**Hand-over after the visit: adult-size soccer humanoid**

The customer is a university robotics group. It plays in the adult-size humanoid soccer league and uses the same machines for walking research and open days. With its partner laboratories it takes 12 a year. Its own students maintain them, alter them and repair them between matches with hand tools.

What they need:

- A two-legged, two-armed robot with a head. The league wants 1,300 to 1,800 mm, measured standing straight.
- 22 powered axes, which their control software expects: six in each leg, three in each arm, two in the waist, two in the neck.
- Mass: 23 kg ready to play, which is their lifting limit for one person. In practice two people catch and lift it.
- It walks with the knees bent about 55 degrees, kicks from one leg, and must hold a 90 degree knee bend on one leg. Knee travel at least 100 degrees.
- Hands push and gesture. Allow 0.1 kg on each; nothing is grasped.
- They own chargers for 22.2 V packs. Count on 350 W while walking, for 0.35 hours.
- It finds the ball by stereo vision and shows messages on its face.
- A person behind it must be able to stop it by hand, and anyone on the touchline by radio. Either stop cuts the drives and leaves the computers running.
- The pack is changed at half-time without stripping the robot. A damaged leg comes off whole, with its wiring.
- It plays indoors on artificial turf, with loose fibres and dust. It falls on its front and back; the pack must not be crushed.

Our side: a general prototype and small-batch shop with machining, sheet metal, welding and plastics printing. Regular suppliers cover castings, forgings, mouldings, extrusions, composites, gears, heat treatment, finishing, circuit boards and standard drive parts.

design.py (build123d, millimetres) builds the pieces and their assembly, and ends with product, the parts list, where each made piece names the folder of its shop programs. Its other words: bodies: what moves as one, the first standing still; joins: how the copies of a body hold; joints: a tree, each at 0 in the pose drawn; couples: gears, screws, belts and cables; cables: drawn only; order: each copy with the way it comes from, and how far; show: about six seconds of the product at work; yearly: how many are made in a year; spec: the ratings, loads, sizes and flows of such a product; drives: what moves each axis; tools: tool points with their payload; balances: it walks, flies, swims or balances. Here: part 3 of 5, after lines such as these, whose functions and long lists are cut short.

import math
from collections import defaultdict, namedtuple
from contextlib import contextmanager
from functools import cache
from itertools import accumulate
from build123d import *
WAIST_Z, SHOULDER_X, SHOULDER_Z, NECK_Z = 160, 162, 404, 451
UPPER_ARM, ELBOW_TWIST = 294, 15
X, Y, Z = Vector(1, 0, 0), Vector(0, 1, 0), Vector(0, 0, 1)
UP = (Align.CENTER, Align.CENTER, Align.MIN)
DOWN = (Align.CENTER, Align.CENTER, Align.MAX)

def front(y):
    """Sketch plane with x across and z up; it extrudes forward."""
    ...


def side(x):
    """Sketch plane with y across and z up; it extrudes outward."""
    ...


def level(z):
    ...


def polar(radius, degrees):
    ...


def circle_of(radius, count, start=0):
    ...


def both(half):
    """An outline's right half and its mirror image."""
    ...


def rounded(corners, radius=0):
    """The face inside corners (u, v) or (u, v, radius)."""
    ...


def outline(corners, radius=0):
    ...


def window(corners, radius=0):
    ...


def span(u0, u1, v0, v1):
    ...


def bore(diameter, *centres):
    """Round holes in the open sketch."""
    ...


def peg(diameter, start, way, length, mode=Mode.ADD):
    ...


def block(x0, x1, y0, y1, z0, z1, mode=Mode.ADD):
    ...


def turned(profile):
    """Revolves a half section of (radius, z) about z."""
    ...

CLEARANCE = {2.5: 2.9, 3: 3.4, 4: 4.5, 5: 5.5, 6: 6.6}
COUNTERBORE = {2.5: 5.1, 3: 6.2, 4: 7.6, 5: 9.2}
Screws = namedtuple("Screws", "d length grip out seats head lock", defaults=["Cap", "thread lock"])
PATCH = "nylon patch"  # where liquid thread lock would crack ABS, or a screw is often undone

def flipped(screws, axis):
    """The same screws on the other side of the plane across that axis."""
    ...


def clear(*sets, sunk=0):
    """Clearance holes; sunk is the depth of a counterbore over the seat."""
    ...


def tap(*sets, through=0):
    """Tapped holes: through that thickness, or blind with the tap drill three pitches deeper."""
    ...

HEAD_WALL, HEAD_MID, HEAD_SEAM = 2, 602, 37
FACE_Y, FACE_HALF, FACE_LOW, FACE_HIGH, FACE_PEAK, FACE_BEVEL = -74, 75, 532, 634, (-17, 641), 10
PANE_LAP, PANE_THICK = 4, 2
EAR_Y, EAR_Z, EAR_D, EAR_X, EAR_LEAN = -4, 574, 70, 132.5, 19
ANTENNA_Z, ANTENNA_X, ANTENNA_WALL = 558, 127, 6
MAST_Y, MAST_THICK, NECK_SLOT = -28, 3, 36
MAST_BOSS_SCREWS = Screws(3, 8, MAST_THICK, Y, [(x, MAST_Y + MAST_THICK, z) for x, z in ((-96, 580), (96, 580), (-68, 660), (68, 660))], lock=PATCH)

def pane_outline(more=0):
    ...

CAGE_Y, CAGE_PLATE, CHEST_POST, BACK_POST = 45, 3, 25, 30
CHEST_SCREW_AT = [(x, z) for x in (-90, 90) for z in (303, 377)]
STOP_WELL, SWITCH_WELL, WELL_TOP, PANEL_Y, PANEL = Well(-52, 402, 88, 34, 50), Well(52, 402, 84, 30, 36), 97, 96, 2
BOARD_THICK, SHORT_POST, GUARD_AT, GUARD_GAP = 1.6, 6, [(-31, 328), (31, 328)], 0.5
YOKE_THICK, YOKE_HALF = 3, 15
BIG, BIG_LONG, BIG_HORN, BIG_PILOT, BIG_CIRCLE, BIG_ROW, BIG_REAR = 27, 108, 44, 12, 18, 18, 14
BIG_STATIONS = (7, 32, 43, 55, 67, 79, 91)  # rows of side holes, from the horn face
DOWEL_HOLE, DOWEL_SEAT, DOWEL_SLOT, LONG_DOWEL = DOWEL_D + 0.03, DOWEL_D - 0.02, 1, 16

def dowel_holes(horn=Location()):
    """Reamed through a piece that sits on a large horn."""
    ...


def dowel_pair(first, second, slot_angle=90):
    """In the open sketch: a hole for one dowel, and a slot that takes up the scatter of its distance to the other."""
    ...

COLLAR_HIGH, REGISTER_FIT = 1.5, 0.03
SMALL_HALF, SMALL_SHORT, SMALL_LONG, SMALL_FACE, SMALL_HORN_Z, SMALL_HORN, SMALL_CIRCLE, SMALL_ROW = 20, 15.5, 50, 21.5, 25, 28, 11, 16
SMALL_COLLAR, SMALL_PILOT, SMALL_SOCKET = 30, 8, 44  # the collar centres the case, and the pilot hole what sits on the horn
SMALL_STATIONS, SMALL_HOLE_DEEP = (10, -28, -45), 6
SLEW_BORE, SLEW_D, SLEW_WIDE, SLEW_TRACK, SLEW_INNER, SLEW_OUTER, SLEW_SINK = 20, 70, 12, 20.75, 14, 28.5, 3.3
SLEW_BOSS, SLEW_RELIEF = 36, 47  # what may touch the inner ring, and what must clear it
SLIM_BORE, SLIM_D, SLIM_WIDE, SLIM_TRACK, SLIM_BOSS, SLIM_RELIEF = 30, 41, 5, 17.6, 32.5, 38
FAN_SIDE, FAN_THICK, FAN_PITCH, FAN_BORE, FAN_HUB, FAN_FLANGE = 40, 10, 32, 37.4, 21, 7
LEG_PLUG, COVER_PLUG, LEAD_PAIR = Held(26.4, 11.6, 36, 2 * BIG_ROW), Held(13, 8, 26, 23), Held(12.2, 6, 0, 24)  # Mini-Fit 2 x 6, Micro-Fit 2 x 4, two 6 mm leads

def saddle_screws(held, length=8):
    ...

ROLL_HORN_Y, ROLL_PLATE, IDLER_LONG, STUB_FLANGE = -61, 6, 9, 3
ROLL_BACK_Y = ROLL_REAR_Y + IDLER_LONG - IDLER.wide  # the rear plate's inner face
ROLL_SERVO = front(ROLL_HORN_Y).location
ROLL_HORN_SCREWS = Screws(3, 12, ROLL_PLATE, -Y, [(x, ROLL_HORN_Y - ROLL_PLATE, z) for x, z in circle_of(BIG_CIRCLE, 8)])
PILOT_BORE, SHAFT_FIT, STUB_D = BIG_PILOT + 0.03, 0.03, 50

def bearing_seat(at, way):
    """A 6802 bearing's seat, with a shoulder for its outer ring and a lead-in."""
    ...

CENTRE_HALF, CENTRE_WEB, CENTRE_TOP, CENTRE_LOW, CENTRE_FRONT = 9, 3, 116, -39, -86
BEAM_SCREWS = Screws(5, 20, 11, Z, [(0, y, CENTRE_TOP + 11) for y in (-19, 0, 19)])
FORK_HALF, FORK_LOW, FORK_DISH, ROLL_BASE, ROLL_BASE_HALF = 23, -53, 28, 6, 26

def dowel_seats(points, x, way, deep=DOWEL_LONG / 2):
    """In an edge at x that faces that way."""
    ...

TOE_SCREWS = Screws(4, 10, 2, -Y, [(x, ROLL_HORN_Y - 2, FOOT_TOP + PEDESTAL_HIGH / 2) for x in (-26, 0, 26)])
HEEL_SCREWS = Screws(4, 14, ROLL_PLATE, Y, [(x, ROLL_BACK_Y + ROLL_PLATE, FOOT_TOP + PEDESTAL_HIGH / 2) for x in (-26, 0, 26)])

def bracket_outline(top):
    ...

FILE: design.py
def make_ankle_front_bracket():
    with BuildPart() as bracket:
        with BuildSketch(front(ROLL_HORN_Y)):
            bracket_outline(24)
            for way in (1, -1):
                window([(way * 3.5, -44), (way * 22, -40), (way * 22, -60), (way * 3.5, -60)], 3.5)
                window([(way * 3.5, -65), (way * 24, -65), (way * 28, -82), (way * 3.5, -82)], 3.5)
            bore(PILOT_BORE)
        extrude(amount=ROLL_PLATE)
        with BuildSketch(front(ROLL_HORN_Y - ROLL_PLATE)):
            for way in (1, -1):
                outline([(way * 3.5, -27), (way * 22, -20), (way * 22, -36), (way * 3.5, -39)], 3.5)
        extrude(amount=-3, mode=Mode.SUBTRACT)
        peg(FORK_DISH, (0, ROLL_HORN_Y - ROLL_PLATE, 0), Y, 1.5, Mode.SUBTRACT)
        clear(ROLL_HORN_SCREWS)
        dowel_holes(ROLL_SERVO)
        clear(TOE_SCREWS, sunk=ROLL_PLATE - TOE_SCREWS.grip)
    return bracket.part


def make_ankle_rear_bracket():
    with BuildPart() as bracket:
        with BuildSketch(front(ROLL_BACK_Y)):
            bracket_outline(16)
            window(both([(16, -17), (20, -33, 20), (20, -57, 20), (28, -82)]), 5.3)
        extrude(amount=-ROLL_PLATE)
        bearing_seat((0, ROLL_BACK_Y, 0), Y)
        clear(HEEL_SCREWS)
    return bracket.part


# ---------------------------------------------------------------- waist pitch
BEAM_HALF, BEAM_TOP, RAIL_THICK, WAIST_HORN_X, FORK_THICK = 68, WAIST_Z - BIG, 6, -56, 6
WAIST_SERVO = Plane((WAIST_HORN_X, 0, WAIST_Z), Z, -X).location
RAIL_SERVO_SCREWS = Screws(3, 8, 3, -Y, [(WAIST_HORN_X + BIG_STATIONS[k], -BIG - 3, WAIST_Z - BIG_ROW) for k in (0, 1, 2, 4, 5, 6)])
RAIL_BEAM_SCREWS = Screws(4, 10, 2, -Y, [(x, -BIG - 2, CENTRE_TOP + 8.5) for x in (-54, 54)])
YOKE_TOP_Z, YOKE_TOP_THICK, WAIST_FORK_HALF = 199, 6, 24
YOKE_X = -WAIST_HORN_X
WAIST_HORN_SCREWS = Screws(3, 8, 2.8, -X, [(WAIST_HORN_X - 2.8, y, WAIST_Z + z) for y, z in circle_of(BIG_CIRCLE, 8)])
YOKE_EDGE_SCREWS = Screws(3, 14, FORK_THICK, X, [(YOKE_X + FORK_THICK, y, YOKE_TOP_Z + YOKE_TOP_THICK / 2) for y in (-11, 0, 11)])
YOKE_DOWELS = [(y, YOKE_TOP_Z + YOKE_TOP_THICK / 2) for y in (-18.5, 18.5)]  # they carry the pitch torque into the yoke's top
HANDLE_SHEET, HANDLE_SLOPE, HANDLE_D, HANDLE_SPAN, HANDLE_REACH, HANDLE_BEND = 4, 36, 18, 88, 54, 27
HANDLE_KNEE_Z, HANDLE_EAR, HANDLE_SHEET_BEND = 139, 20, 4
HANDLE_BOLTS = Screws(6, 16, HANDLE_SHEET, X, [(BEAM_HALF + HANDLE_SHEET, y, CENTRE_TOP + 8.5) for y in (-10, 10)])
HANDLE_FOLD = Pos(BEAM_HALF - HANDLE_SHEET_BEND, 0, HANDLE_KNEE_Z) * Rot(0, -HANDLE_SLOPE, 0) * Pos(HANDLE_SHEET_BEND + HANDLE_SHEET, 0, 0)
HANDLE_TIP = (HANDLE_FOLD * Pos(-HANDLE_SHEET, 0, HANDLE_EAR)).position
HANDLE_CORNERS = [(BEAM_HALF, CENTRE_TOP), (BEAM_HALF, HANDLE_KNEE_Z + HANDLE_SHEET_BEND * math.tan(math.radians(HANDLE_SLOPE / 2))), (HANDLE_TIP.X, HANDLE_TIP.Z)]
HANDLE_SEAT = HANDLE_FOLD * side(0).location * Pos(0, HANDLE_EAR - 10)  # z runs up the handle's legs
HANDLE_SCREWS = Screws(5, 12, HANDLE_SHEET, -Z, [(k * HANDLE_SPAN / 2, 0, -HANDLE_SHEET) for k in (-1, 1)])


def make_waist_beam():
    with BuildPart() as beam:
        with BuildSketch(level(CENTRE_TOP)):
            outline(span(-BEAM_HALF, BEAM_HALF, -BIG, BIG), 1)
            for way in (1, -1):
                window(span(way * 9, way * 48, -23, 23), 6)
        extrude(amount=BEAM_TOP - CENTRE_TOP)
        with BuildSketch(level(CENTRE_TOP), level(BEAM_TOP)):  # its ends are hollowed above and below their threads
            for way in (1, -1):
                outline(span(way * 30, way * (BEAM_HALF - 3), -23, 23), 6)
        extrude(amount=3.5, both=True, mode=Mode.SUBTRACT)
        clear(BEAM_SCREWS, sunk=BEAM_TOP - CENTRE_TOP - BEAM_SCREWS.grip)
        tap(RAIL_BEAM_SCREWS, flipped(RAIL_BEAM_SCREWS, Y))
        tap(HANDLE_BOLTS, flipped(HANDLE_BOLTS, X))
    return beam.part


def waist_rail(screws):
    with BuildPart() as rail:
        with BuildSketch(front(-BIG)):
            outline(span(-BEAM_HALF, BEAM_HALF, CENTRE_TOP, BEAM_TOP), 1)
        extrude(amount=RAIL_THICK)
        with BuildSketch(front(-BIG)):
            outline(span(-54, 54, BEAM_TOP - 2, WAIST_Z - BIG_ROW + 5), 2)
            window(span(-7, 7, BEAM_TOP + 2, WAIST_Z), 1)
        extrude(amount=3)
        with BuildSketch(front(-BIG - RAIL_THICK)):
            for way in (1, -1):
                outline(span(way * 12, way * 40, CENTRE_TOP + 2, BEAM_TOP - 2), 3.5)
        extrude(amount=-3, mode=Mode.SUBTRACT)
        clear(screws)
        clear(RAIL_BEAM_SCREWS, sunk=RAIL_THICK - RAIL_BEAM_SCREWS.grip)
    return rail.part


def make_waist_front_rail():
    return waist_rail(RAIL_SERVO_SCREWS)


REAR_RAIL_SCREWS = RAIL_SERVO_SCREWS._replace(seats=[(-x, y, z) for x, y, z in RAIL_SERVO_SCREWS.seats[::5] + RAIL_SERVO_SCREWS.seats[2:3]])


def make_waist_rear_rail():
    return waist_rail(REAR_RAIL_SCREWS)


def waist_fork():
    outline([(-WAIST_FORK_HALF, YOKE_TOP_Z + YOKE_TOP_THICK), (-WAIST_FORK_HALF, WAIST_Z - WAIST_FORK_HALF, WAIST_FORK_HALF - 0.5),
             (WAIST_FORK_HALF, WAIST_Z - WAIST_FORK_HALF, WAIST_FORK_HALF - 0.5), (WAIST_FORK_HALF, YOKE_TOP_Z + YOKE_TOP_THICK)])
    window(span(-16, 16, WAIST_Z + 25, YOKE_TOP_Z - 4), 3.5)
    dowel_pair(*YOKE_DOWELS, slot_angle=0)


def make_waist_horn_plate():
    with BuildPart() as plate:
        with BuildSketch(side(-YOKE_X)):
            waist_fork()
            bore(PILOT_BORE, (0, WAIST_Z))
        extrude(amount=-FORK_THICK)
        clear(WAIST_HORN_SCREWS, sunk=FORK_THICK - WAIST_HORN_SCREWS.grip)
        dowel_holes(WAIST_SERVO)
        clear(flipped(YOKE_EDGE_SCREWS, X))
    return plate.part


def make_waist_idler_plate():
    with BuildPart() as plate:
        with BuildSketch(side(YOKE_X)):
            waist_fork()
        extrude(amount=FORK_THICK)
        bearing_seat((YOKE_X, 0, WAIST_Z), X)
        clear(YOKE_EDGE_SCREWS)
    return plate.part


def bent_section(corners, thick, inside):
    """The section of a bent sheet whose inner face runs through corners and always turns to the left."""
    ways = [(Vector(b) - Vector(a)).normalized() for a, b in zip(corners, corners[1:])]
    outs = [Vector(w.Y, -w.X) for w in ways]
    mitres = [outs[0], *[(a + b) / (1 + a.dot(b)) for a, b in zip(outs, outs[1:])], outs[-1]]
    ends = (0, len(corners) - 1)
    outer = [(*tuple(Vector(p) + m * thick)[:2], 0 if k in ends else inside + thick) for k, (p, m) in enumerate(zip(corners, mitres))]
    return rounded(outer + [(*p, 0 if k in ends else inside) for k, p in enumerate(corners)][::-1])


def make_handle_bracket():
    half, inner = HANDLE_SPAN / 2 + 14, HANDLE_SPAN / 2 - 9
    with BuildPart() as bracket:
        extrude(front(0) * bent_section(HANDLE_CORNERS, HANDLE_SHEET, HANDLE_SHEET_BEND), amount=half, both=True)
        block(40, 80, -inner, inner, BEAM_TOP, 170, Mode.SUBTRACT)
        clear(HANDLE_BOLTS)
        with Locations(*[HANDLE_SEAT * Pos(*p) for p in HANDLE_SCREWS.seats]):
            Cylinder(CLEARANCE[5] / 2, HANDLE_SHEET, align=UP, mode=Mode.SUBTRACT)
    return bracket.part


def make_handle():
    """Its ends stand on z = 0."""
    half = HANDLE_SPAN / 2
    with BuildPart() as handle:
        with BuildLine(Plane.XZ) as path:
            FilletPolyline((-half, 0), (-half, HANDLE_REACH), (half, HANDLE_REACH), (half, 0), radius=HANDLE_BEND)
        with BuildSketch():
            with Locations((-half, 0)):
                Circle(HANDLE_D / 2)
        sweep(path=path.line)
        tap(HANDLE_SCREWS)
    return handle.part


# ---------------------------------------------------------------- waist yaw
TURN_BEARING_Z = YOKE_TOP_Z + YOKE_TOP_THICK + 2
BASE_LOW, BASE_STEP, BASE_TOP, BASE_HALF, WING_HALF = TURN_BEARING_Z - 1, TURN_BEARING_Z + SLEW_WIDE, 232, 80, 87
WING_Y = (5, 10)  # behind the axis, so that the wings rise away from the handles as the waist bends forward
TURN_SERVO = Plane((0, 0, BASE_TOP + SMALL_FACE), Y, -Z).location
TURN_HORN_Z = BASE_TOP + SMALL_FACE - SMALL_HORN_Z
TURN_SERVO_SCREWS = Screws(2.5, 12, 7.5, -Z, [(y, x, BASE_TOP - 7.5) for x in (-SMALL_ROW, SMALL_ROW) for y in SMALL_STATIONS[:2]])
TURN_RING_SCREWS = Screws(3, 16, SLEW_WIDE - SLEW_SINK, -Z, [(*p, TURN_BEARING_Z + SLEW_SINK) for p in circle_of(SLEW_OUTER, 6)])
TURN_HUB_SCREWS = Screws(3, 12, 4.8, -Z, [(*p, TURN_BEARING_Z - 4.8) for p in circle_of(SLEW_INNER, 6)])
# Servo, bearing, yoke top and coupler each sit on a register, so that they turn about one axis.
COUPLER_D, COUPLER_FLATS, COUPLER_FLANGE, TANG_SEAT_Y = 14, 10, 4, 19
# A cross screw draws the coupler's rear flat hard against the wall of its slot, so that the torque reverses with no play.
TANG_SCREW = Screws(4, 20, TANG_SEAT_Y - COUPLER_FLATS / 2, Y, [(0, TANG_SEAT_Y, YOKE_TOP_Z + 3.3)])
COUPLER_SCREWS = Screws(2.5, 8, COUPLER_FLANGE, -Z, [(*p, TURN_HORN_Z - COUPLER_FLANGE) for p in circle_of(SMALL_CIRCLE, 8)])


def make_waist_yoke_top():
    with BuildPart() as top:
        with BuildSketch(level(YOKE_TOP_Z)):
            outline(span(-YOKE_X, YOKE_X, -WAIST_FORK_HALF, WAIST_FORK_HALF))
            for way in (1, -1):
                window(span(way * 25, way * 42, -17, 17), 4)
        extrude(amount=YOKE_TOP_THICK)
        peg(SLEW_BOSS, (0, 0, YOKE_TOP_Z), Z, TURN_BEARING_Z - YOKE_TOP_Z)
        peg(SLEW_BORE - SHAFT_FIT, (0, 0, TURN_BEARING_Z), Z, 2)
        with BuildSketch(level(YOKE_TOP_Z)):
            outline(span(-COUPLER_D / 2 - 0.7, COUPLER_D / 2 + 0.7, -COUPLER_FLATS / 2 - 0.2, COUPLER_FLATS / 2), 2.6)
            outline(span(-6.5, 6.5, TANG_SEAT_Y, WAIST_FORK_HALF + 5), 2.6)
        extrude(amount=20, mode=Mode.SUBTRACT)
        clear(TANG_SCREW)
        for way in (1, -1):
            dowel_seats(YOKE_DOWELS, way * YOKE_X, way, LONG_DOWEL - FORK_THICK)
        clear(TURN_HUB_SCREWS, sunk=TURN_BEARING_Z - YOKE_TOP_Z - TURN_HUB_SCREWS.grip)
        tap(YOKE_EDGE_SCREWS, flipped(YOKE_EDGE_SCREWS, X))
    return top.part


def make_waist_coupler():
    under, spigot = TURN_HORN_Z - COUPLER_FLANGE, (SMALL_PILOT - SHAFT_FIT) / 2
    with BuildPart() as coupler:
        turned([(0, TURN_HORN_Z + 2), (spigot - 0.4, TURN_HORN_Z + 2), (spigot, TURN_HORN_Z + 1.6), (spigot, TURN_HORN_Z), (SMALL_HORN / 2, TURN_HORN_Z),
                (SMALL_HORN / 2, under), (COUPLER_D / 2, under, 1), (COUPLER_D / 2, YOKE_TOP_Z + 0.5), (COUPLER_D / 2 - 0.5, YOKE_TOP_Z), (0, YOKE_TOP_Z)])
        for way in (1, -1):
            block(-COUPLER_D, COUPLER_D, way * COUPLER_FLATS / 2, way * COUPLER_D, YOKE_TOP_Z, TURN_BEARING_Z + 3, Mode.SUBTRACT)
        clear(COUPLER_SCREWS)
        tap(TANG_SCREW, through=COUPLER_FLATS)
    return coupler.part


# ---------------------------------------------------------------- a small servo's output bearing, in the servo's frame
# At shoulder pitch and neck yaw it takes the limb's weight and moment off the horn. The cap follows the bearing and is then clamped.
HOUSING_D, JOURNAL_WASHER, JOURNAL_LONG, FOOT_FLOOR, CAP_LIP = 56, 1, 9, 1.8, 1.5
SLIM_Z = SMALL_HORN_Z + JOURNAL_WASHER
BEARING_FOOT_SCREWS = Screws(2.5, 6, FOOT_FLOOR, Z, [(x, y, SMALL_FACE + FOOT_FLOOR) for y in SMALL_STATIONS[:2] for x in (-SMALL_ROW, SMALL_ROW)])
BEARING_CAP_SCREWS = Screws(2.5, 8, 4, Z, [(*p, SLIM_Z + 4) for p in circle_of(24.3, 6)])


def make_bearing_foot():
    with BuildPart() as foot:
        with BuildSketch(level(SMALL_FACE)) as plan:
            Circle(HOUSING_D / 2)
            outline(span(-SMALL_HALF, SMALL_HALF, SMALL_STATIONS[1] - 4.5, 0), 3)
            fillet(plan.vertices().filter_by(lambda v: -25 < v.Y < -15), 7)
            bore(SMALL_COLLAR + 1)
        extrude(amount=SLIM_Z - SMALL_FACE)
        with BuildSketch(level(SMALL_FACE + FOOT_FLOOR)):
            Circle(SLIM_RELIEF / 2)
            with Locations(*[seat[:2] for seat in BEARING_FOOT_SCREWS.seats[:2]]):
                Circle(3.3)
        extrude(amount=SLIM_Z - SMALL_FACE, mode=Mode.SUBTRACT)
        clear(BEARING_FOOT_SCREWS, sunk=3)
        tap(BEARING_CAP_SCREWS, through=SLIM_Z - SMALL_FACE)
    return foot.part


def make_bearing_cap():
    seat, lip, top = (SLIM_D + REGISTER_FIT) / 2, SLIM_Z + SLIM_WIDE, SLIM_Z + SLIM_WIDE + CAP_LIP
    with BuildPart() as cap:
        turned([(seat, SLIM_Z), (HOUSING_D / 2, SLIM_Z), (HOUSING_D / 2, top), (SLIM_RELIEF / 2, top), (SLIM_RELIEF / 2, lip), (seat, lip)])
        clear(BEARING_CAP_SCREWS, sunk=3)
    return cap.part


def make_journal_washer():
    with BuildPart() as washer:
        with BuildSketch():
            Circle(SLIM_BOSS / 2)
            bore(SMALL_PILOT + 0.2)
            bore(CLEARANCE[2.5], *circle_of(SMALL_CIRCLE, 8))
        extrude(amount=JOURNAL_WASHER)
    return washer.part


def make_horn_journal():
    spigot, journal, collar, top = (SMALL_PILOT - SHAFT_FIT) / 2, (SLIM_BORE - SHAFT_FIT) / 2, SLIM_Z + SLIM_WIDE, SMALL_HORN_Z + JOURNAL_LONG
    with BuildPart() as piece:
        turned([(0, SMALL_HORN_Z - 2), (spigot - 0.4, SMALL_HORN_Z - 2), (spigot, SMALL_HORN_Z - 1.6), (spigot, SLIM_Z), (journal, SLIM_Z), (journal, collar),
                (SLIM_BOSS / 2, collar), (SLIM_BOSS / 2, top), (0, top)])
        with PolarLocations(SMALL_CIRCLE, 8):
            Cylinder(CLEARANCE[2.5] / 2, 2 * top, mode=Mode.SUBTRACT)
    return piece.part


# ---------------------------------------------------------------- trunk cage; only its foot shows under the chest cover
RIB, RIB_TOP, DECK, PITCH_HORN_X = 6, 425, 6, BASE_HALF + SMALL_FACE + SMALL_HORN_Z
NECK_SEAT_Z = NECK_Z - SMALL_HALF - 6
DECK_TOP = NECK_SEAT_Z - JOURNAL_LONG - SMALL_HORN_Z - SMALL_FACE
CAGE_FACE, RIB_MID = CAGE_Y + CAGE_PLATE, BASE_HALF - RIB / 2
CAGE_BASE_SCREWS = Screws(3, 10, CAGE_PLATE, -Y, [(way * x, -CAGE_FACE, BASE_TOP - 4) for way in (-1, 1) for x in (39, 51, 72)])
CAGE_RECESS, CAGE_BAR, CAGE_BAR_Z = 1, (88, 5, 8), 247
CAGE_RECESS_SCREWS = Screws(3, 8, CAGE_PLATE - CAGE_RECESS, -Y, [(x, CAGE_RECESS - CAGE_FACE, BASE_TOP - 4) for x in (-20, 20)])
CAGE_BAR_SCREWS = Screws(3, 8, CAGE_PLATE, -Y, [(x, -CAGE_FACE, CAGE_BAR_Z) for x in (-39, 39)])
CAGE_RIB_SCREWS = Screws(3, 10, CAGE_PLATE, -Y, [(way * RIB_MID, -CAGE_FACE, z) for way in (-1, 1) for z in (246, 330, 412)])
DECK_SCREWS = Screws(3, 12, RIB, X, [(BASE_HALF, y, DECK_TOP - DECK / 2) for y in (-28, 28)])
PITCH_SERVO = side(BASE_HALF + SMALL_FACE).location * Pos(0, SHOULDER_Z)
PITCH_SERVO_SCREWS = Screws(2.5, 10, RIB, -X, [(BASE_HALF - RIB, y, SHOULDER_Z + z) for y in (-SMALL_ROW, SMALL_ROW) for z in SMALL_STATIONS[::2]])
NECK_YAW_SERVO = Pos(0, 0, DECK_TOP + SMALL_FACE) * Rot(0, 0, 180)
NECK_YAW_SCREWS = Screws(2.5, 10, DECK, -Z, [(x, -y, DECK_TOP - DECK) for x in (-SMALL_ROW, SMALL_ROW) for y in SMALL_STATIONS[:2]])
TRUNK_FAN_Z = 310

# Electronics: boards stand on standoffs and boxed units are screwed down flat, each with z = 0 on its underside
COMPUTER, COMPUTER_HOLES, COMPUTER_AT = (100, 79, 28), [(x, y) for x in (-43, 43) for y in (-33, 33)], (-12, 318)
# A computer's sockets, along its edge: where each lies, how wide and high it is, and the heights of its mouths. Each USB socket is a stack of two.
Socket = namedtuple("Socket", "x wide high mouths")
SOCKETS = {"supply": Socket(-34.5, 9, 11, (6,)), "network": Socket(-20.5, 16, 14, (7,)), "video": Socket(-3.5, 15, 8, (4,)),
           "USB 1": Socket(12.5, 14, 15.5, (4, 12)), "USB 2": Socket(28, 14, 15.5, (4, 12))}
AERIAL_X, AERIAL_HIGH = (12, 20), 22
POWER_BOARD, POWER_Z, POWER_HOLES = (150, 92), 312, [(way * x, y) for way in (-1, 1) for x, y in ((69, 40), (31, -41))]
GUARD_HOLES = [(x, z - POWER_Z) for x, z in GUARD_AT]
BUS_BOARD, BUS_HOLES, BUS_X = (46, 76), [(x, y) for x in (-19, 19) for y in (-34, 34)], 47
SIDE_PLUGS = {"ankle": -36, "knee": -20, "hip": 2, "waist": 19}  # up the power board's side edges
TOP_PLUGS = {"switch": -58, "stop": -43.75, "vision": -31, "fan": 16, "motion": 29, "bus": 51}  # along its top edge
INLET = {"plus": (0, 30), "minus": (-16, 30)}  # screw terminals for the pack's lead
SIDE_PEGS, TOP_PEGS = (6.6, 8.4), (4.7, 10.7)  # the sockets' pegs: how far from the edge, and how far apart
BUS_PLUGS = {"trunk": (0, -29), "usb": (0, -19.5), "left arm": (10, 21), "right arm": (-10, 21), "neck": (0, 32)}
SENSOR, SENSOR_HOLES, SENSOR_AT = (24, 34, 10), [(0, -13), (0, 13)], (30, 0)
PACK, PACK_LOW, STRAP_X, STRAP_WIDE, STRAP_THICK = (138, 42, 65), 266, 43, 16, 1.2
STRAP_Z = (PACK_LOW, PACK_LOW + PACK[2])
TRAY, TRAY_BEND, TRAY_HALF, TRAY_HIGH = 1.2, 1.2, (PACK[0] / 2 + 1.4, PACK[2] / 2 + 1.5), PANEL_Y - 0.5 - CAGE_FACE  # sheet, bend, room inside, and rims
TRAY_WALL_HALF, TRAY_STOP, TRAY_STOP_HIGH, TRAY_EAR, TRAY_NOTCH, TRAY_SLOT = 67, (1, 27), 22, (-14.5, -2.5), (-53, 12), (STRAP_WIDE + 2, 4.5)
PACK_Y, PACK_Z = CAGE_FACE + TRAY, PACK_LOW + PACK[2] / 2
TRAY_SCREWS = Screws(3, 12, TRAY + CAGE_PLATE, -Y, [(way * RIB_MID, -PACK_Y, PACK_Z + sum(TRAY_EAR) / 2) for way in (-1, 1)])  # through the rear plate into the ribs
COVER_PLUG_AT = (-40, 350)  # on the rear plate, in reach through the door: the back cover's only lead
RECEIVER, RECEIVER_Z = (44, 40, 16), TRUNK_FAN_Z + FAN_PITCH / 2  # the radio stop's, on the right rib
RECEIVER_HOLES = [(0, -FAN_PITCH / 2), (0, FAN_PITCH / 2)]
PACK_SOCKET, PACK_SOCKET_FLANGE, PACK_SOCKET_AT = (22, 11, 18), (40, 16, 3), (55, 349)  # XT90 for a panel; it faces the door, above the pack
PACK_SOCKET_SCREWS = Screws(3, 6, PACK_SOCKET_FLANGE[2], Z, [(x, 0, PACK_SOCKET_FLANGE[2]) for x in (-16, 16)])


def unit_screws(holes, grip=BOARD_THICK, length=6):
    return Screws(3, length, grip, Z, [(*p, grip) for p in holes])


SENSOR_SCREWS, RECEIVER_SCREWS = unit_screws(SENSOR_HOLES, 3, 8), unit_screws(RECEIVER_HOLES, 3, 8)


def make_trunk_base():
    bay = (41, 77)  # the open field over each wing
    with BuildPart() as base:
        with BuildSketch(level(BASE_LOW)) as lower:
            Circle(SLEW_D / 2 + 5)
            outline(span(-WING_HALF, WING_HALF, *WING_Y))
            fillet(lower.vertices().filter_by(lambda v: abs(v.X) < WING_HALF - 1), 7)
            fillet(lower.vertices().filter_by(lambda v: abs(v.X) > WING_HALF - 1), 2)
        extrude(amount=BASE_STEP - BASE_LOW)
        with BuildSketch(level(BASE_STEP)):
            outline(span(-BASE_HALF, BASE_HALF, -CAGE_Y, CAGE_Y), 1)
        extrude(amount=BASE_TOP - BASE_STEP)
        with BuildSketch(level(BASE_STEP)):
            Circle((SMALL_COLLAR + REGISTER_FIT) / 2)
            for way in (1, -1):
                outline(span(way * bay[0], way * bay[1], -34, WING_Y[0]), 5.5)
                outline(span(way * bay[0], way * bay[1], WING_Y[1], 34), 5.5)
        extrude(amount=BASE_TOP - BASE_STEP, mode=Mode.SUBTRACT)
        with BuildSketch(level(BASE_TOP)):
            for way in (1, -1):
                outline(span(way * bay[0], way * bay[1], -34, 34), 5.5)
        extrude(amount=-11, mode=Mode.SUBTRACT)
        with BuildSketch(level(BASE_TOP)):
            for way in (1, -1):
                outline(span(-bay[1], bay[1], way * 22, way * 34), 5.5)
            outline(span(-bay[1], -33, -34, 34), 5.5)
            outline(span(-33, 33, 22, 41), 5.5)
            outline(span(-15, 15, -41, -22), 5.5)
        extrude(amount=-5, mode=Mode.SUBTRACT)
        with BuildSketch(level(BASE_STEP)):  # the rims are hollowed under their screws
            for way in (1, -1):
                for end in (1, -1):
                    outline([(way * x, end * y) for x, y in ((bay[1], CAGE_Y - 3), (29, CAGE_Y - 3), (29, 30), (45, 15), (bay[1], 15))], 5.5)
        extrude(amount=5, mode=Mode.SUBTRACT)
        peg(SLEW_D + 0.03, (0, 0, BASE_LOW), Z, BASE_STEP - BASE_LOW, Mode.SUBTRACT)
        peg(SLEW_RELIEF, (0, 0, BASE_STEP), Z, 1, Mode.SUBTRACT)
        clear(TURN_SERVO_SCREWS, sunk=8)
        tap(TURN_RING_SCREWS, through=BASE_TOP - BASE_STEP)
        tap(CAGE_BASE_SCREWS, flipped(CAGE_BASE_SCREWS, Y), CAGE_RECESS_SCREWS)
        with Locations(*[(SENSOR_AT[0] + x, y, BASE_TOP) for x, y in SENSOR_HOLES]):
            tap(SENSOR_SCREWS._replace(seats=[(0, 0, SENSOR_SCREWS.grip)]))
    return base.part


def cage_blank():
    """In the open sketch: what the front plate and the rear one, which is drawn turned round, have in common."""
    ears = [(x, z + dz, r) for z in (377, 303) for x, dz, r in ((BASE_HALF + 2, 12, 4), (95, 5, 4), (95, -5, 4), (BASE_HALF + 2, -12, 4))]
    outline(both([(62, DECK_TOP, 6), (72, 418, 3), (BASE_HALF + 2, 418, 3), *ears, (BASE_HALF + 2, 240, 10), (BASE_HALF, BASE_STEP + 1, 1)]))
    bore(3, *CHEST_SCREW_AT, *[(COMPUTER_AT[0] + x, COMPUTER_AT[1] + z) for x, z in COMPUTER_HOLES])


def make_cage_plate():
    with BuildPart() as plate:
        with BuildSketch(front(-CAGE_Y)):
            cage_blank()
            for corners in (span(-25, 25, 258, 361), span(37, 72, 252, 321), span(-72, -37, 291, 321), span(-72, -37, 252, 279), span(37, 63, 335, 361), span(-49, -31, 336, 361)):
                window(corners, 6)
            bore(3, *GUARD_AT, *[(x, POWER_Z + z) for x, z in POWER_HOLES])
        extrude(amount=CAGE_PLATE)
        with BuildSketch(front(-CAGE_FACE)):
            outline(both([(28, 235, 4), (30, 226, 4), (46, 217), (46, 210)]))
            for way in (1, -1):
                outline(span(way * 53, way * 70, 210, 224.5), 2.2)
        extrude(amount=-CAGE_RECESS, mode=Mode.SUBTRACT)
        clear(CAGE_BASE_SCREWS, CAGE_RECESS_SCREWS, CAGE_RIB_SCREWS, CAGE_BAR_SCREWS)
    return plate.part


def make_cage_bar():
    """It stiffens the front plate under its windows; only its screws show."""
    long, thick, high = CAGE_BAR
    with BuildPart() as bar:
        with BuildSketch(front(-CAGE_Y)):
            outline(span(-long / 2, long / 2, CAGE_BAR_Z - high / 2, CAGE_BAR_Z + high / 2), 2)
        extrude(amount=-thick)
        tap(CAGE_BAR_SCREWS, through=thick)
    return bar.part


def make_rear_cage_plate():
    with BuildPart() as plate:
        with BuildSketch(front(-CAGE_Y)):
            cage_blank()
            for corners in (span(-29, 25, 238, 361), span(37, 72, 272, 325), span(-72, -35, 291, 325), span(-72, -35, 271, 279), span(31, 72, 238, 257), span(-72, -35, 238, 257),
                            span(-72, -61, 338, 361)):
                window(corners, 3.5)
            for way in (1, -1):
                for z in (STRAP_Z[0] - 1.5, STRAP_Z[1] + 1.5):
                    window(span(way * STRAP_X - STRAP_WIDE / 2 - 1, way * STRAP_X + STRAP_WIDE / 2 + 1, z - 1.5, z + 1.5))
            with Locations(PACK_SOCKET_AT):
                Rectangle(PACK_SOCKET[0] + 0.6, PACK_SOCKET[1] + 0.6, mode=Mode.SUBTRACT)
            bore(3, *[(PACK_SOCKET_AT[0] + x, PACK_SOCKET_AT[1]) for x, _, _ in PACK_SOCKET_SCREWS.seats])
            bore(3, *[(COVER_PLUG_AT[0], COVER_PLUG_AT[1] + u) for u, _, _ in saddle_screws(COVER_PLUG).seats])
        extrude(amount=CAGE_PLATE)
        clear(CAGE_BASE_SCREWS, CAGE_RIB_SCREWS, TRAY_SCREWS)
    return plate.part


def make_trunk_rib():
    with BuildPart() as rib:
        with BuildSketch(side(BASE_HALF)):
            outline([(-CAGE_Y, BASE_TOP), (CAGE_Y, BASE_TOP), (CAGE_Y, RIB_TOP, 3), (-CAGE_Y, RIB_TOP, 3)])
            bore(SMALL_HORN + 2, (0, SHOULDER_Z))
            bore(FAN_BORE, (0, TRUNK_FAN_Z))
            bore(3, *[(y, TRUNK_FAN_Z + z) for y in (-FAN_PITCH / 2, FAN_PITCH / 2) for z in (-FAN_PITCH / 2, FAN_PITCH / 2)])
            window(both([(CAGE_Y - 5, 287), (CAGE_Y - 5, 253), (33, 251), (33, 237)]), 3)
            window(both([(CAGE_Y - 5, 353), (CAGE_Y - 5, 338), (33, 333)]), 3)
            window(span(-11, 11, 359, 384), 4)
            for way in (1, -1):
                window(span(way * 23, way * (CAGE_Y - 5), 293, 324), 4)
                window([(way * 17, 373), (way * (CAGE_Y - 5), 373), (way * (CAGE_Y - 5), 406), (way * 20, 406)], 4)
        extrude(amount=-RIB)
        clear(DECK_SCREWS, PITCH_SERVO_SCREWS)
        edge = CAGE_RIB_SCREWS._replace(seats=CAGE_RIB_SCREWS.seats[3:])
        tap(edge, flipped(edge, Y), flipped(TRAY_SCREWS._replace(seats=TRAY_SCREWS.seats[1:]), Y))
    return rib.part


def make_trunk_deck():
    with BuildPart() as deck:
        with BuildSketch(level(DECK_TOP)):
            outline(span(RIB - BASE_HALF, BASE_HALF - RIB, -CAGE_Y + 1, CAGE_Y - 1), 1)
            bore(SMALL_HORN + 2)
            bore(3, *[(BUS_X + x, y) for x, y in BUS_HOLES])
            window([(22, -12), (34, -22), (34, -39), (60, -39), (62, -22), (69, -22), (69, 22), (62, 22), (60, 39), (34, 39), (34, 28), (22, 22)], 2)
            window([(-22, -14), (-22, 39), (-62, 39), (-62, 22), (-69, 22), (-69, -14)], 3)
            window(span(COMPUTER_AT[0] - 48, COMPUTER_AT[0] + 35, -40, -19), 3)  # over all of the front computer's sockets
            window(span(-11, 11, 21, 39), 3)
        extrude(amount=-DECK)
        clear(NECK_YAW_SCREWS)
        tap(DECK_SCREWS, flipped(DECK_SCREWS, X))
    return deck.part


def bare_board(size, holes):
    with BuildPart() as board:
        with BuildSketch():
            RectangleRounded(*size[:2], 2)
            bore(3.2, *holes)
        extrude(amount=BOARD_THICK)
    return board.part

def make_power_board():
    side_x, top_y = POWER_BOARD[0] / 2 - SIDE_PEGS[0], POWER_BOARD[1] / 2 - TOP_PEGS[0]
    sides = [(way * side_x, y + dy * SIDE_PEGS[1] / 2) for way in (1, -1) for plug, y in SIDE_PLUGS.items() for dy in (1, -1) if way > 0 or plug != "waist"]
    top = [TOP_PLUGS[plug] for plug in ("switch", "vision", "motion")] + [TOP_PLUGS["bus"] + way * TOP_PEGS[1] / 2 for way in (1, -1)]
    with BuildPart() as board:
        add(bare_board(POWER_BOARD, POWER_HOLES + GUARD_HOLES))
        with Locations(*sides, *[(x, top_y) for x in top], (TOP_PEGS[0] - POWER_BOARD[0] / 2, SIDE_PLUGS["waist"])):
            Hole(1.5)
    return board.part


def make_bus_board():
    return bare_board(BUS_BOARD, BUS_HOLES)


def make_computer():
    with BuildPart() as computer:
        add(bare_board(COMPUTER, COMPUTER_HOLES))
        block(-32, 32, -22, 24, BOARD_THICK, COMPUTER[2])  # the module under its heat sink
        with Locations(*[(0, y, COMPUTER[2]) for y in range(-18, 22, 5)]):
            Box(64, 2.5, 28, mode=Mode.SUBTRACT)
        for socket in SOCKETS.values():
            with Locations((socket.x, 7.5 - COMPUTER[1] / 2, BOARD_THICK)):
                Box(socket.wide, 15, socket.high, align=UP)
            with Locations(*[(socket.x, -COMPUTER[1] / 2, BOARD_THICK + z) for z in socket.mouths]):
                Box(socket.wide - 1.5, 4, 6, mode=Mode.SUBTRACT)
        for x in AERIAL_X:
            peg(4, (x, -22, AERIAL_HIGH), -Y, 4)  # the radio's two coaxial sockets
    return computer.part


def flanged_box(size, holes, thick):
    with BuildPart() as unit:
        Box(size[0], size[1], thick, align=UP)
        Box(size[0], 2 * holes[1][1] - 8, size[2], align=UP)
        with Locations(*holes):
            Hole(CLEARANCE[3] / 2)
    return unit.part


def make_inertial_unit():
    return flanged_box(SENSOR, SENSOR_HOLES, SENSOR_SCREWS.grip)


def make_battery_pack():
    with BuildPart() as pack:
        Box(*PACK)
        fillet(pack.edges().filter_by(Axis.X), 2)
    return pack.part


def make_battery_tray():
    """About the pack's middle, with z = 0 on the rear plate: floor and roof stand higher than the pack, and a stop lies at each end."""
    (half_x, half_y), (low, high) = TRAY_HALF, TRAY_STOP
    channel = lambda half, tall: bent_section([(-half, tall), (-half, TRAY), (half, TRAY), (half, tall)], TRAY, TRAY_BEND)
    with BuildPart() as tray:
        extrude(side(0) * channel(half_y, TRAY_HIGH), amount=TRAY_WALL_HALF, both=True)
        extrude(front(high) * channel(half_x, TRAY_STOP_HIGH), amount=high - low, dir=-Y)
        with BuildSketch():
            outline(span(-RIB_MID - 4.5, RIB_MID + 4.5, *TRAY_EAR), 3)
            bore(CLEARANCE[3], *[(x, z - PACK_Z) for x, _, z in TRAY_SCREWS.seats])
        extrude(amount=TRAY)
        with Locations(*[(x, y, 0) for x in (-STRAP_X, STRAP_X) for y in (-half_y, half_y)]):
            Box(TRAY_SLOT[0], 2 * TRAY_SLOT[1], TRAY + TRAY_SLOT[1], align=UP, mode=Mode.SUBTRACT)  # the straps pass here
        block(-half_x, TRAY_NOTCH[0], half_y - 1, half_y + 2, TRAY_NOTCH[1], TRAY_HIGH, Mode.SUBTRACT)  # and the pack's leads here
    return tray.part


def make_stop_receiver():
    return flanged_box(RECEIVER, RECEIVER_HOLES, RECEIVER_SCREWS.grip)


def make_pack_socket():
    """z = 0 is the panel's face."""
    with BuildPart() as socket:
        with BuildSketch():
            RectangleRounded(*PACK_SOCKET_FLANGE[:2], 4)
        extrude(amount=PACK_SOCKET_FLANGE[2])
        Box(*PACK_SOCKET, align=DOWN)
        with Locations((0, 0, PACK_SOCKET_FLANGE[2])):
            Box(PACK_SOCKET[0] - 2, PACK_SOCKET[1] - 2, 11, align=DOWN, mode=Mode.SUBTRACT)
        clear(PACK_SOCKET_SCREWS)
    return socket.part


def make_battery_strap():
    with BuildPart() as strap:
        with BuildSketch(side(-STRAP_WIDE / 2)):
            outline(span(CAGE_Y - STRAP_THICK, PACK_Y + PACK[1] + STRAP_THICK, STRAP_Z[0] - STRAP_THICK, STRAP_Z[1] + STRAP_THICK), STRAP_THICK)
            window(span(CAGE_Y, PACK_Y + PACK[1], *STRAP_Z))
        extrude(amount=STRAP_WIDE)
    return strap.part


def make_stop_button():
    """Emergency stop 16 mm with its two contact blocks; z = 0 is the panel's face."""
    with BuildPart() as button:
        turned([(0, 27), (15, 27, 7), (15, 13, 1.5), (6.5, 13), (6.5, 5), (10, 5, 1.2), (10, 0), (8, 0), (8, -9.5), (0, -9.5)])
        block(-5.6, 5.6, -5.6, 5.6, -28, -9.5)
        with Locations(*[(x, y, -31) for x in (-3.5, 3.5) for y in (-4, 4)]):
            Box(2.8, 0.5, 6)
    return button.part


def make_stop_button_nut():
    with BuildPart() as nut:
        turned(span(8, 10, -PANEL - 4, -PANEL))
        with PolarLocations(10, 12):
            Cylinder(0.8, 20, mode=Mode.SUBTRACT)
    return nut.part


def make_main_switch():
    with BuildPart() as switch:
        Box(21, 15, 2, align=UP)
        Box(19, 12.7, 11, align=DOWN)
        extrude(Plane.XZ * rounded([(-8.3, 2), (8.3, 2), (8.3, 5), (0, 3), (-8.3, 2.2)]), amount=5, both=True)
        with Locations((-3.5, 0, -11), (3.5, 0, -11)):
            Box(0.8, 4.8, 6, align=DOWN)
        with Locations((0, 0, -PANEL)):
            Box(20.2, 5, 1, align=DOWN)  # snap catches
    return switch.part


# ---------------------------------------------------------------- neck and head frame
NECK_BASE_Z, NECK_CHEEK, NECK_YOKE_REACH = NECK_Z - SMALL_HALF, 3, 42
NECK_PITCH_SERVO = Plane((0, 0, NECK_Z), Z, X).location
NECK_HORN_SCREWS = Screws(2.5, 16, JOURNAL_LONG + 2, Z, [(*p, NECK_SEAT_Z + 2) for p in circle_of(SMALL_CIRCLE, 8)])
CHEEK_X = SMALL_FACE + 0.03
NECK_CHEEK_SCREWS = Screws(2.5, 8, NECK_CHEEK, X, [(CHEEK_X + NECK_CHEEK, -y, NECK_Z - SMALL_ROW) for y in SMALL_STATIONS[1:]])
HEAD_BASE_Z, HEAD_BASE_HALF, HEAD_BASE_Y = (NECK_Z + NECK_YOKE_REACH, 499), 33, (MAST_Y - 2, 24)
CHIN_LOW, CHIN_DEEP = 486, 8
NECK_YOKE_SCREWS = Screws(3, 8, YOKE_THICK, Z, [(x, y, YOKE_THICK - NECK_YOKE_REACH) for x in (-12, 12) for y in (-7, 7)])
MAST_FOOT_SCREWS = Screws(3, 8, MAST_THICK, Z, [(x, y, HEAD_BASE_Z[1] + MAST_THICK) for x in (-16, 16) for y in (-14, 19)])
MAST_BEND, MAST_TOP, MAST_FOOT_HALF = 3, 668, 28.5
# A folded channel behind the mast, screwed to both sides of the head's base, takes a blow on the head
SPINE, SPINE_HALF, SPINE_Y, SPINE_Z, SPINE_TAB = 2, 29, MAST_Y + MAST_THICK, (508, 656), (-17, 491.5)
SPINE_SCREWS = Screws(3, 6, SPINE, Y, [(x, SPINE_Y + SPINE, z) for x in (-21, 21) for z in (524, 590, 648)])
SPINE_FOOT_SCREWS = Screws(3, 8, SPINE, X, [(SPINE_HALF + SPINE, y, sum(HEAD_BASE_Z) / 2) for y in (-12, 3.5, 19)])
SPINE_CORNERS = [(-SPINE_HALF, HEAD_BASE_Y[1]), (-SPINE_HALF, SPINE_Y + SPINE), (SPINE_HALF, SPINE_Y + SPINE), (SPINE_HALF, HEAD_BASE_Y[1])]
DISPLAY, DISPLAY_HOLES, DISPLAY_Z, DISPLAY_POST = (136, 76, 9), [(x, y) for x in (-64, 64) for y in (-26, 26)], 572, 30
DISPLAY_SOCKETS = {"video": (-5, 16), "supply": (10, 9)}  # HDMI and USB-C: where each lies, and its width
CAMERA, CAMERA_Z, CAMERA_SPACER = (124, 26, 25), 624, 15
CAMERA_SCREWS = Screws(3, 22, MAST_THICK + CAMERA_SPACER, Y, [(x, MAST_Y + MAST_THICK, CAMERA_Z) for x in (-40, 40)], lock=PATCH)
ANTENNA_LONG, ANTENNA_WIDE, ANTENNA_OUT, ANTENNA_NUT = 126, 17, 12, 3


def yoke_screws(count):
    """Screws through a yoke's cheek into a small horn whose axis is x."""
    return Screws(2.5, 8, YOKE_THICK, X, [(SMALL_HORN_Z + YOKE_THICK, *p) for p in circle_of(SMALL_CIRCLE, count)])


YOKE_HORN_SCREWS, YOKE_IDLER_SCREWS = yoke_screws(8), flipped(yoke_screws(4), X)


def yoke_corners(reach):
    web = YOKE_THICK - reach
    return [(-SMALL_HORN_Z, YOKE_HALF), (-SMALL_HORN_Z, web), (SMALL_HORN_Z, web), (SMALL_HORN_Z, YOKE_HALF)]


def yoke(reach, screws):
    """A bent fork on a small servo's horn and idler; its web lies that far down z."""
    with BuildPart() as fork:
        extrude(front(0) * bent_section(yoke_corners(reach), YOKE_THICK, YOKE_THICK), amount=YOKE_HALF, both=True)
        with BuildSketch(side(0)):
            outline(span(-YOKE_HALF, YOKE_HALF, 0, YOKE_HALF))
            bore(2 * YOKE_HALF)
        extrude(amount=40, both=True, mode=Mode.SUBTRACT)
        clear(YOKE_HORN_SCREWS, flipped(YOKE_HORN_SCREWS, X), screws)
    return fork.part


def make_neck_yoke():
    return yoke(NECK_YOKE_REACH, NECK_YOKE_SCREWS)


def make_neck_base():
    half = CHEEK_X + NECK_CHEEK
    with BuildPart() as base:
        with BuildSketch(level(NECK_SEAT_Z)):
            outline(span(-half, half, -16, SMALL_LONG - 1), 2)
            window(span(-15, 15, 19, SMALL_LONG - 7), 5.3)
        extrude(amount=NECK_BASE_Z - NECK_SEAT_Z)
        with BuildSketch(level(NECK_BASE_Z)):
            for way in (1, -1):
                outline([(way * CHEEK_X, 23), (way * half, 23), (way * half, SMALL_LONG - 1, 2), (way * CHEEK_X, SMALL_LONG - 1)])
        extrude(amount=9)
        clear(NECK_HORN_SCREWS, sunk=4)
        clear(NECK_CHEEK_SCREWS, flipped(NECK_CHEEK_SCREWS, X))
    return base.part


def make_head_base():
    low, high = HEAD_BASE_Z
    with BuildPart() as base:
        with BuildSketch(level(low)):
            chin = HEAD_BASE_Y[0] + CHIN_DEEP
            outline(both([(SPINE_HALF, HEAD_BASE_Y[1]), (SPINE_HALF, chin + 3, 3.3), (HEAD_BASE_HALF, chin), (HEAD_BASE_HALF, HEAD_BASE_Y[0])]))
            window(span(-7, 7, -15, 17), 5.3)
        extrude(amount=high - low)
        block(-HEAD_BASE_HALF, HEAD_BASE_HALF, HEAD_BASE_Y[0], HEAD_BASE_Y[0] + CHIN_DEEP, CHIN_LOW, low)
        with BuildSketch(front(HEAD_BASE_Y[0])):
            with Locations(*[(x, (CHIN_LOW + high) / 2) for x in (-12, 12)]):
                RectangleRounded(18, 8, 2.2)
        extrude(amount=-4, mode=Mode.SUBTRACT)
        tap(NECK_YOKE_SCREWS._replace(out=-Z, seats=[(x, y, NECK_Z - z) for x, y, z in NECK_YOKE_SCREWS.seats]), through=high - low)
        tap(MAST_FOOT_SCREWS, through=high - low)
        tap(SPINE_FOOT_SCREWS, flipped(SPINE_FOOT_SCREWS, X))
    return base.part


MAST_OUTLINE = both([(30, MAST_TOP - 12, 20), (56, MAST_TOP, 10), (76, MAST_TOP, 8), (78, 640, 20), (104, 590, 8), (104, 568, 8), (70, 536, 20), (MAST_FOOT_HALF, 518, 10), (MAST_FOOT_HALF, HEAD_BASE_Z[1] + 6)])
MAST_CORNERS = [(y, HEAD_BASE_Z[1] + MAST_THICK + up) for y, up in ((MAST_Y + MAST_THICK, 4), (MAST_Y + MAST_THICK, 0), (HEAD_BASE_Y[1], 0))]
MAST_WINDOWS = [span(-15.5, 15.5, 532, 584), span(-15.5, 15.5, 606, 640),
                *[[(way * x, z) for x, z in corners] for way in (1, -1) for corners in ([(29, 533), (56, 548), (56, 555), (74, 555), (86, 574), (29, 574)], [(29, 594), (57, 594), (57, 605), (74, 605), (68, 640), (48, 640), (48, 615), (29, 615)])]]


def make_head_mast():
    with BuildPart() as mast:
        extrude(side(0) * bent_section(MAST_CORNERS, MAST_THICK, MAST_BEND), amount=MAST_FOOT_HALF, both=True)
        with BuildSketch(front(MAST_Y)):
            outline(MAST_OUTLINE)
            for corners in MAST_WINDOWS:
                window(corners, 4)
            bore(3, *[(x, DISPLAY_Z + z) for x, z in DISPLAY_HOLES])
        extrude(amount=-MAST_THICK)
        clear(MAST_FOOT_SCREWS, MAST_BOSS_SCREWS, CAMERA_SCREWS)
        tap(SPINE_SCREWS, through=MAST_THICK)
    return mast.part


def make_mast_brace():
    (low, high), rear = SPINE_Z, HEAD_BASE_Y[1]
    with BuildPart() as brace:
        extrude(level(SPINE_TAB[1]) * bent_section(SPINE_CORNERS, SPINE, SPINE), amount=high - SPINE_TAB[1], dir=Z)
        with BuildSketch(side(0)):
            outline([(SPINE_Y - 1, high), (SPINE_Y + 12, high, 3), (rear, low + 6, 20), (rear, SPINE_TAB[1], 2), (*SPINE_TAB, 2), (SPINE_TAB[0], low, 2), (SPINE_Y - 1, low)])
            window([(SPINE_Y + 10, low + 8), (rear - 8, low + 8), (SPINE_Y + 10, high - 26)], 4)
        extrude(amount=2 * SPINE_HALF, both=True, mode=Mode.INTERSECT)
        with BuildSketch(front(SPINE_Y)):
            for z0, z1 in ((low + 9, 586), (594, high - 9)):
                outline(span(-15.5, 15.5, z0, z1), 6)
        extrude(amount=-SPINE, mode=Mode.SUBTRACT)
        clear(SPINE_SCREWS, SPINE_FOOT_SCREWS, flipped(SPINE_FOOT_SCREWS, X))
    return brace.part


def make_face_window():
    with BuildPart() as pane:
        with BuildSketch(front(FACE_Y + HEAD_WALL)):
            outline(pane_outline())
        extrude(amount=-PANE_THICK)
    return pane.part


def make_face_display():
    with BuildPart() as display:
        with BuildSketch():
            RectangleRounded(*DISPLAY[:2], 9)
            bore(3.2, *DISPLAY_HOLES)
        extrude(amount=BOARD_THICK)
        Box(120, 70, DISPLAY[2], align=UP)
        for x, wide in DISPLAY_SOCKETS.values():
            block(x - wide / 2, x + wide / 2, -4, 4, -6, 0)
    return display.part


def make_stereo_camera():
    with BuildPart() as camera:
        with BuildSketch():
            RectangleRounded(*CAMERA[:2], 8)
        extrude(amount=CAMERA[2] - 2)
        for x in (-31.5, 31.5):
            peg(14, (x, 0, CAMERA[2]), -Z, 2)
        for x, _, _ in CAMERA_SCREWS.seats:
            peg(3, (x, 0, 0), Z, 6, Mode.SUBTRACT)
    return camera.part


def make_antenna():
    """Its threaded socket passes the ear along -x; the blade leans outward."""
    blade = Plane((ANTENNA_OUT, 0, 0), Y, (math.sin(math.radians(EAR_LEAN + 1)), 0, math.cos(math.radians(EAR_LEAN + 1)))).location
    with BuildPart() as antenna:
        with Locations(blade * Pos(0, 0, -9)):
            Box(13.5, ANTENNA_WIDE, ANTENNA_LONG, align=UP)
        fillet(antenna.edges().filter_by(Axis.Y), 6)
        chamfer(antenna.faces().filter_by(Axis.Y).edges(), 2.5)
        peg(10, (0, 0, 0), X, ANTENNA_OUT)
        for way in (1, -1):
            peg(3.5, (ANTENNA_OUT, way * ANTENNA_WIDE / 2, 0), Y * -way, 0.6, Mode.SUBTRACT)  # the pivot pin's ends
        peg(6, (0, 0, 0), -X, ANTENNA_WALL + 6)
    return antenna.part


def make_antenna_nut():
    with BuildPart() as nut:
        with BuildSketch():
            RegularPolygon(5, 6, major_radius=False)
            bore(6)
        extrude(amount=ANTENNA_NUT)
    return nut.part


# ---------------------------------------------------------------- shoulder; about the roll axis
SHOULDER_ROOM_X, SHOULDER_CHEEK, SHOULDER_ROOF, SHOULDER_EDGE, SHOULDER_RECESS, SHOULDER_RIB = -22.5, 4, 25, 15, 1, 1.5
SHOULDER_WEB_X = PITCH_HORN_X + JOURNAL_LONG - SHOULDER_X
SHOULDER_SHIM = 0.3  # chosen to suit the servo's width
SHOULDER_HALF = SMALL_HORN_Z + SHOULDER_SHIM + SHOULDER_CHEEK
SHOULDER_PITCH_SCREWS = Screws(2.5, 16, JOURNAL_LONG + 1.5, X, [(SHOULDER_WEB_X + 1.5, *p) for p in circle_of(SMALL_CIRCLE, 8)])
SHOULDER_ROLL_SCREWS = Screws(2.5, 8, SHOULDER_CHEEK + SHOULDER_SHIM, -Y, [(x, -SHOULDER_HALF, z) for x, z in circle_of(SMALL_CIRCLE, 8)])
SHOULDER_IDLER_SCREWS = flipped(SHOULDER_ROLL_SCREWS._replace(seats=SHOULDER_ROLL_SCREWS.seats[::2]), Y)
ROLL_ARM_SERVO = front(0).location


def make_shoulder_shim():
    with BuildPart() as shim:
        with BuildSketch():
            Circle(SMALL_HORN / 2)
            bore(12)
            bore(CLEARANCE[2.5], *circle_of(SMALL_CIRCLE, 8))
        extrude(amount=SHOULDER_SHIM)
    return shim.part


def make_shoulder_bracket():
    top = SHOULDER_ROOF + SHOULDER_CHEEK
    with BuildPart() as bracket:
        with BuildSketch(level(-SHOULDER_EDGE)):
            outline(span(SHOULDER_WEB_X, SHOULDER_EDGE, -SHOULDER_HALF, SHOULDER_HALF))
        extrude(amount=top + SHOULDER_EDGE)
        with BuildSketch(level(SHOULDER_ROOF)):
            outline(span(SHOULDER_ROOM_X, 40, SHOULDER_CHEEK - SHOULDER_HALF, SHOULDER_HALF - SHOULDER_CHEEK), 5.2)
        extrude(amount=-60, mode=Mode.SUBTRACT)
        with BuildSketch(front(0)):  # the cheeks' lower ends are round
            outline(span(0, SHOULDER_EDGE, -SHOULDER_EDGE, 0))
            bore(2 * SHOULDER_EDGE)
        extrude(amount=SHOULDER_HALF, both=True, mode=Mode.SUBTRACT)
        with Locations(*[(0, y, top) for y in (-20, -10, 0, 10, 20)]):
            Box(80, 6.4, 2 * SHOULDER_RIB, mode=Mode.SUBTRACT)  # ribs on the roof
        for way in (1, -1):  # each cheek is stepped back above the horn's round boss
            with BuildSketch(front(way * SHOULDER_HALF)) as step:
                outline(span(SHOULDER_WEB_X, SHOULDER_EDGE + 5, SHOULDER_EDGE + 5, top))
                bore(2 * SHOULDER_ROOF)
                fillet(step.vertices().filter_by(lambda v: SHOULDER_WEB_X + 1 < v.X < 0), 6)
            extrude(amount=way * SHOULDER_RECESS, mode=Mode.SUBTRACT)
        clear(SHOULDER_PITCH_SCREWS, sunk=3)
        clear(SHOULDER_ROLL_SCREWS, flipped(SHOULDER_ROLL_SCREWS, Y))
    return bracket.part


# ---------------------------------------------------------------- upper arm; z counts from the shoulder
ARM_PLATE, ARM_BLOCK_Z, ARM_BLOCK_FLOOR, ARM_BLOCK_HALF, ARM_BLOCK_WINDOW = 3, (-88, -54), 9, 24.5, (13.5, 7)
ARM_SERVO_SCREWS = Screws(2.5, 8, ARM_PLATE, -Y, [(x, -SMALL_FACE - ARM_PLATE, SMALL_STATIONS[2]) for x in (-SMALL_ROW, 0, SMALL_ROW)])
ARM_BLOCK_SCREWS = Screws(3, 10, ARM_PLATE, -Y, [(x, -SMALL_FACE - ARM_PLATE, ARM_BLOCK_Z[0] + ARM_BLOCK_FLOOR / 2) for x in (-16, 16)])
TUBE_D, TUBE_WALL, TUBE_APART, SOCKET_D, SOCKET_LONG, SOCKET_FLOOR, SOCKET_PIN_Z = 18, 1, 13, 25, 18, 3, 12
SOCKET_SCREW = Screws(4, 10, SOCKET_FLOOR, Z, [(0, 0, SOCKET_FLOOR)])
SOCKET_FLAT, SOCKET_TURN, SOCKET_LUG = SOCKET_D / 2 - 0.8, -25, (7, 3.2, 5)
SOCKET_PIN = Screws(3, 30, SOCKET_LUG[2] + SOCKET_FLAT + TUBE_D / 2, X, [(SOCKET_FLAT + SOCKET_LUG[2], 0, SOCKET_PIN_Z)])
ELBOW_TOP = SMALL_LONG + 9
TUBE_LONG = UPPER_ARM + ARM_BLOCK_Z[0] - ELBOW_TOP - 2 * SOCKET_FLOOR
ELBOW_SERVO = Plane((0, 0, 0), -Y, X).location
ELBOW_CHEEK_SCREWS = Screws(2.5, 8, NECK_CHEEK, X, [(CHEEK_X + NECK_CHEEK, y, -SMALL_STATIONS[2]) for y in (-SMALL_ROW, SMALL_ROW)])
ELBOW_COVER_WALL, ELBOW_COVER_X, ELBOW_COVER_R = 3, (29, 37), 34
ELBOW_COVER_SCREWS = Screws(3, 8, ELBOW_COVER_WALL, -Y, [(x, -SMALL_HALF - ELBOW_COVER_WALL, ELBOW_TOP - 4.5) for x in (-18, -8)])
ELBOW_SIDE_SCREW = Screws(3, 14, 9, X, [(CHEEK_X + NECK_CHEEK + 9, -10, ELBOW_TOP - 6)])


def make_arm_plate():
    with BuildPart() as plate:
        with BuildSketch(front(-SMALL_FACE)):
            outline(both([(SMALL_HALF, -21, 3), (SMALL_HALF, -52, 6), (22, -60, 6), (22, -80, 6), (20, ARM_BLOCK_Z[0], 2)]))
        extrude(amount=ARM_PLATE)
        clear(ARM_SERVO_SCREWS, ARM_BLOCK_SCREWS)
    return plate.part


def make_arm_block():
    low, high = ARM_BLOCK_Z
    with BuildPart() as piece:
        with BuildSketch(front(0)):
            outline(both([(SMALL_HALF, low + ARM_BLOCK_FLOOR, 6.5), (SMALL_HALF, high, 1), (ARM_BLOCK_HALF - 2, high, 1), (ARM_BLOCK_HALF, high - 8, 8),
                          (ARM_BLOCK_HALF, low + 5, 3), (ARM_BLOCK_HALF - 3, low, 2)]))
        extrude(amount=SMALL_FACE, both=True)
        with BuildSketch(level(low)):
            RectangleRounded(2 * ARM_BLOCK_WINDOW[0], 2 * ARM_BLOCK_WINDOW[1], 5.3)
        extrude(amount=ARM_BLOCK_FLOOR, mode=Mode.SUBTRACT)
        with Locations(*[(*polar(TUBE_APART, 90 + 180 * end + way * ELBOW_TWIST), low) for end in (0, 1) for way in (1, -1)]):
            Cylinder(2, ARM_BLOCK_FLOOR, align=UP, mode=Mode.SUBTRACT)  # a pair for the left arm and a pair for the right
        tap(ARM_BLOCK_SCREWS, flipped(ARM_BLOCK_SCREWS, Y))
    return piece.part


def make_tube_socket():
    with BuildPart() as socket:
        turned([(CLEARANCE[4] / 2, 0), (SOCKET_D / 2, 0), (SOCKET_D / 2, SOCKET_LONG - 0.5), (SOCKET_D / 2 - 0.5, SOCKET_LONG), (TUBE_D / 2 + 0.5, SOCKET_LONG),
                (TUBE_D / 2 + 0.05, SOCKET_LONG - 0.5), (TUBE_D / 2 + 0.05, SOCKET_FLOOR), (CLEARANCE[4] / 2, SOCKET_FLOOR)])
        peg(COUNTERBORE[4], (SOCKET_FLAT, 0, SOCKET_PIN_Z), X, 2, Mode.SUBTRACT)
        peg(CLEARANCE[3], (0, 0, SOCKET_PIN_Z), X, SOCKET_D, Mode.SUBTRACT)
        peg(3, (0, 0, SOCKET_PIN_Z), -X, SOCKET_D, Mode.SUBTRACT)
    return socket.part


def make_arm_tube():
    with BuildPart() as tube:
        turned(span(TUBE_D / 2 - TUBE_WALL, TUBE_D / 2, 0, TUBE_LONG))
        for z in (SOCKET_PIN_Z - SOCKET_FLOOR, TUBE_LONG + SOCKET_FLOOR - SOCKET_PIN_Z):
            peg(3.1, (-TUBE_D, 0, z), X, 2 * TUBE_D, Mode.SUBTRACT)
    return tube.part
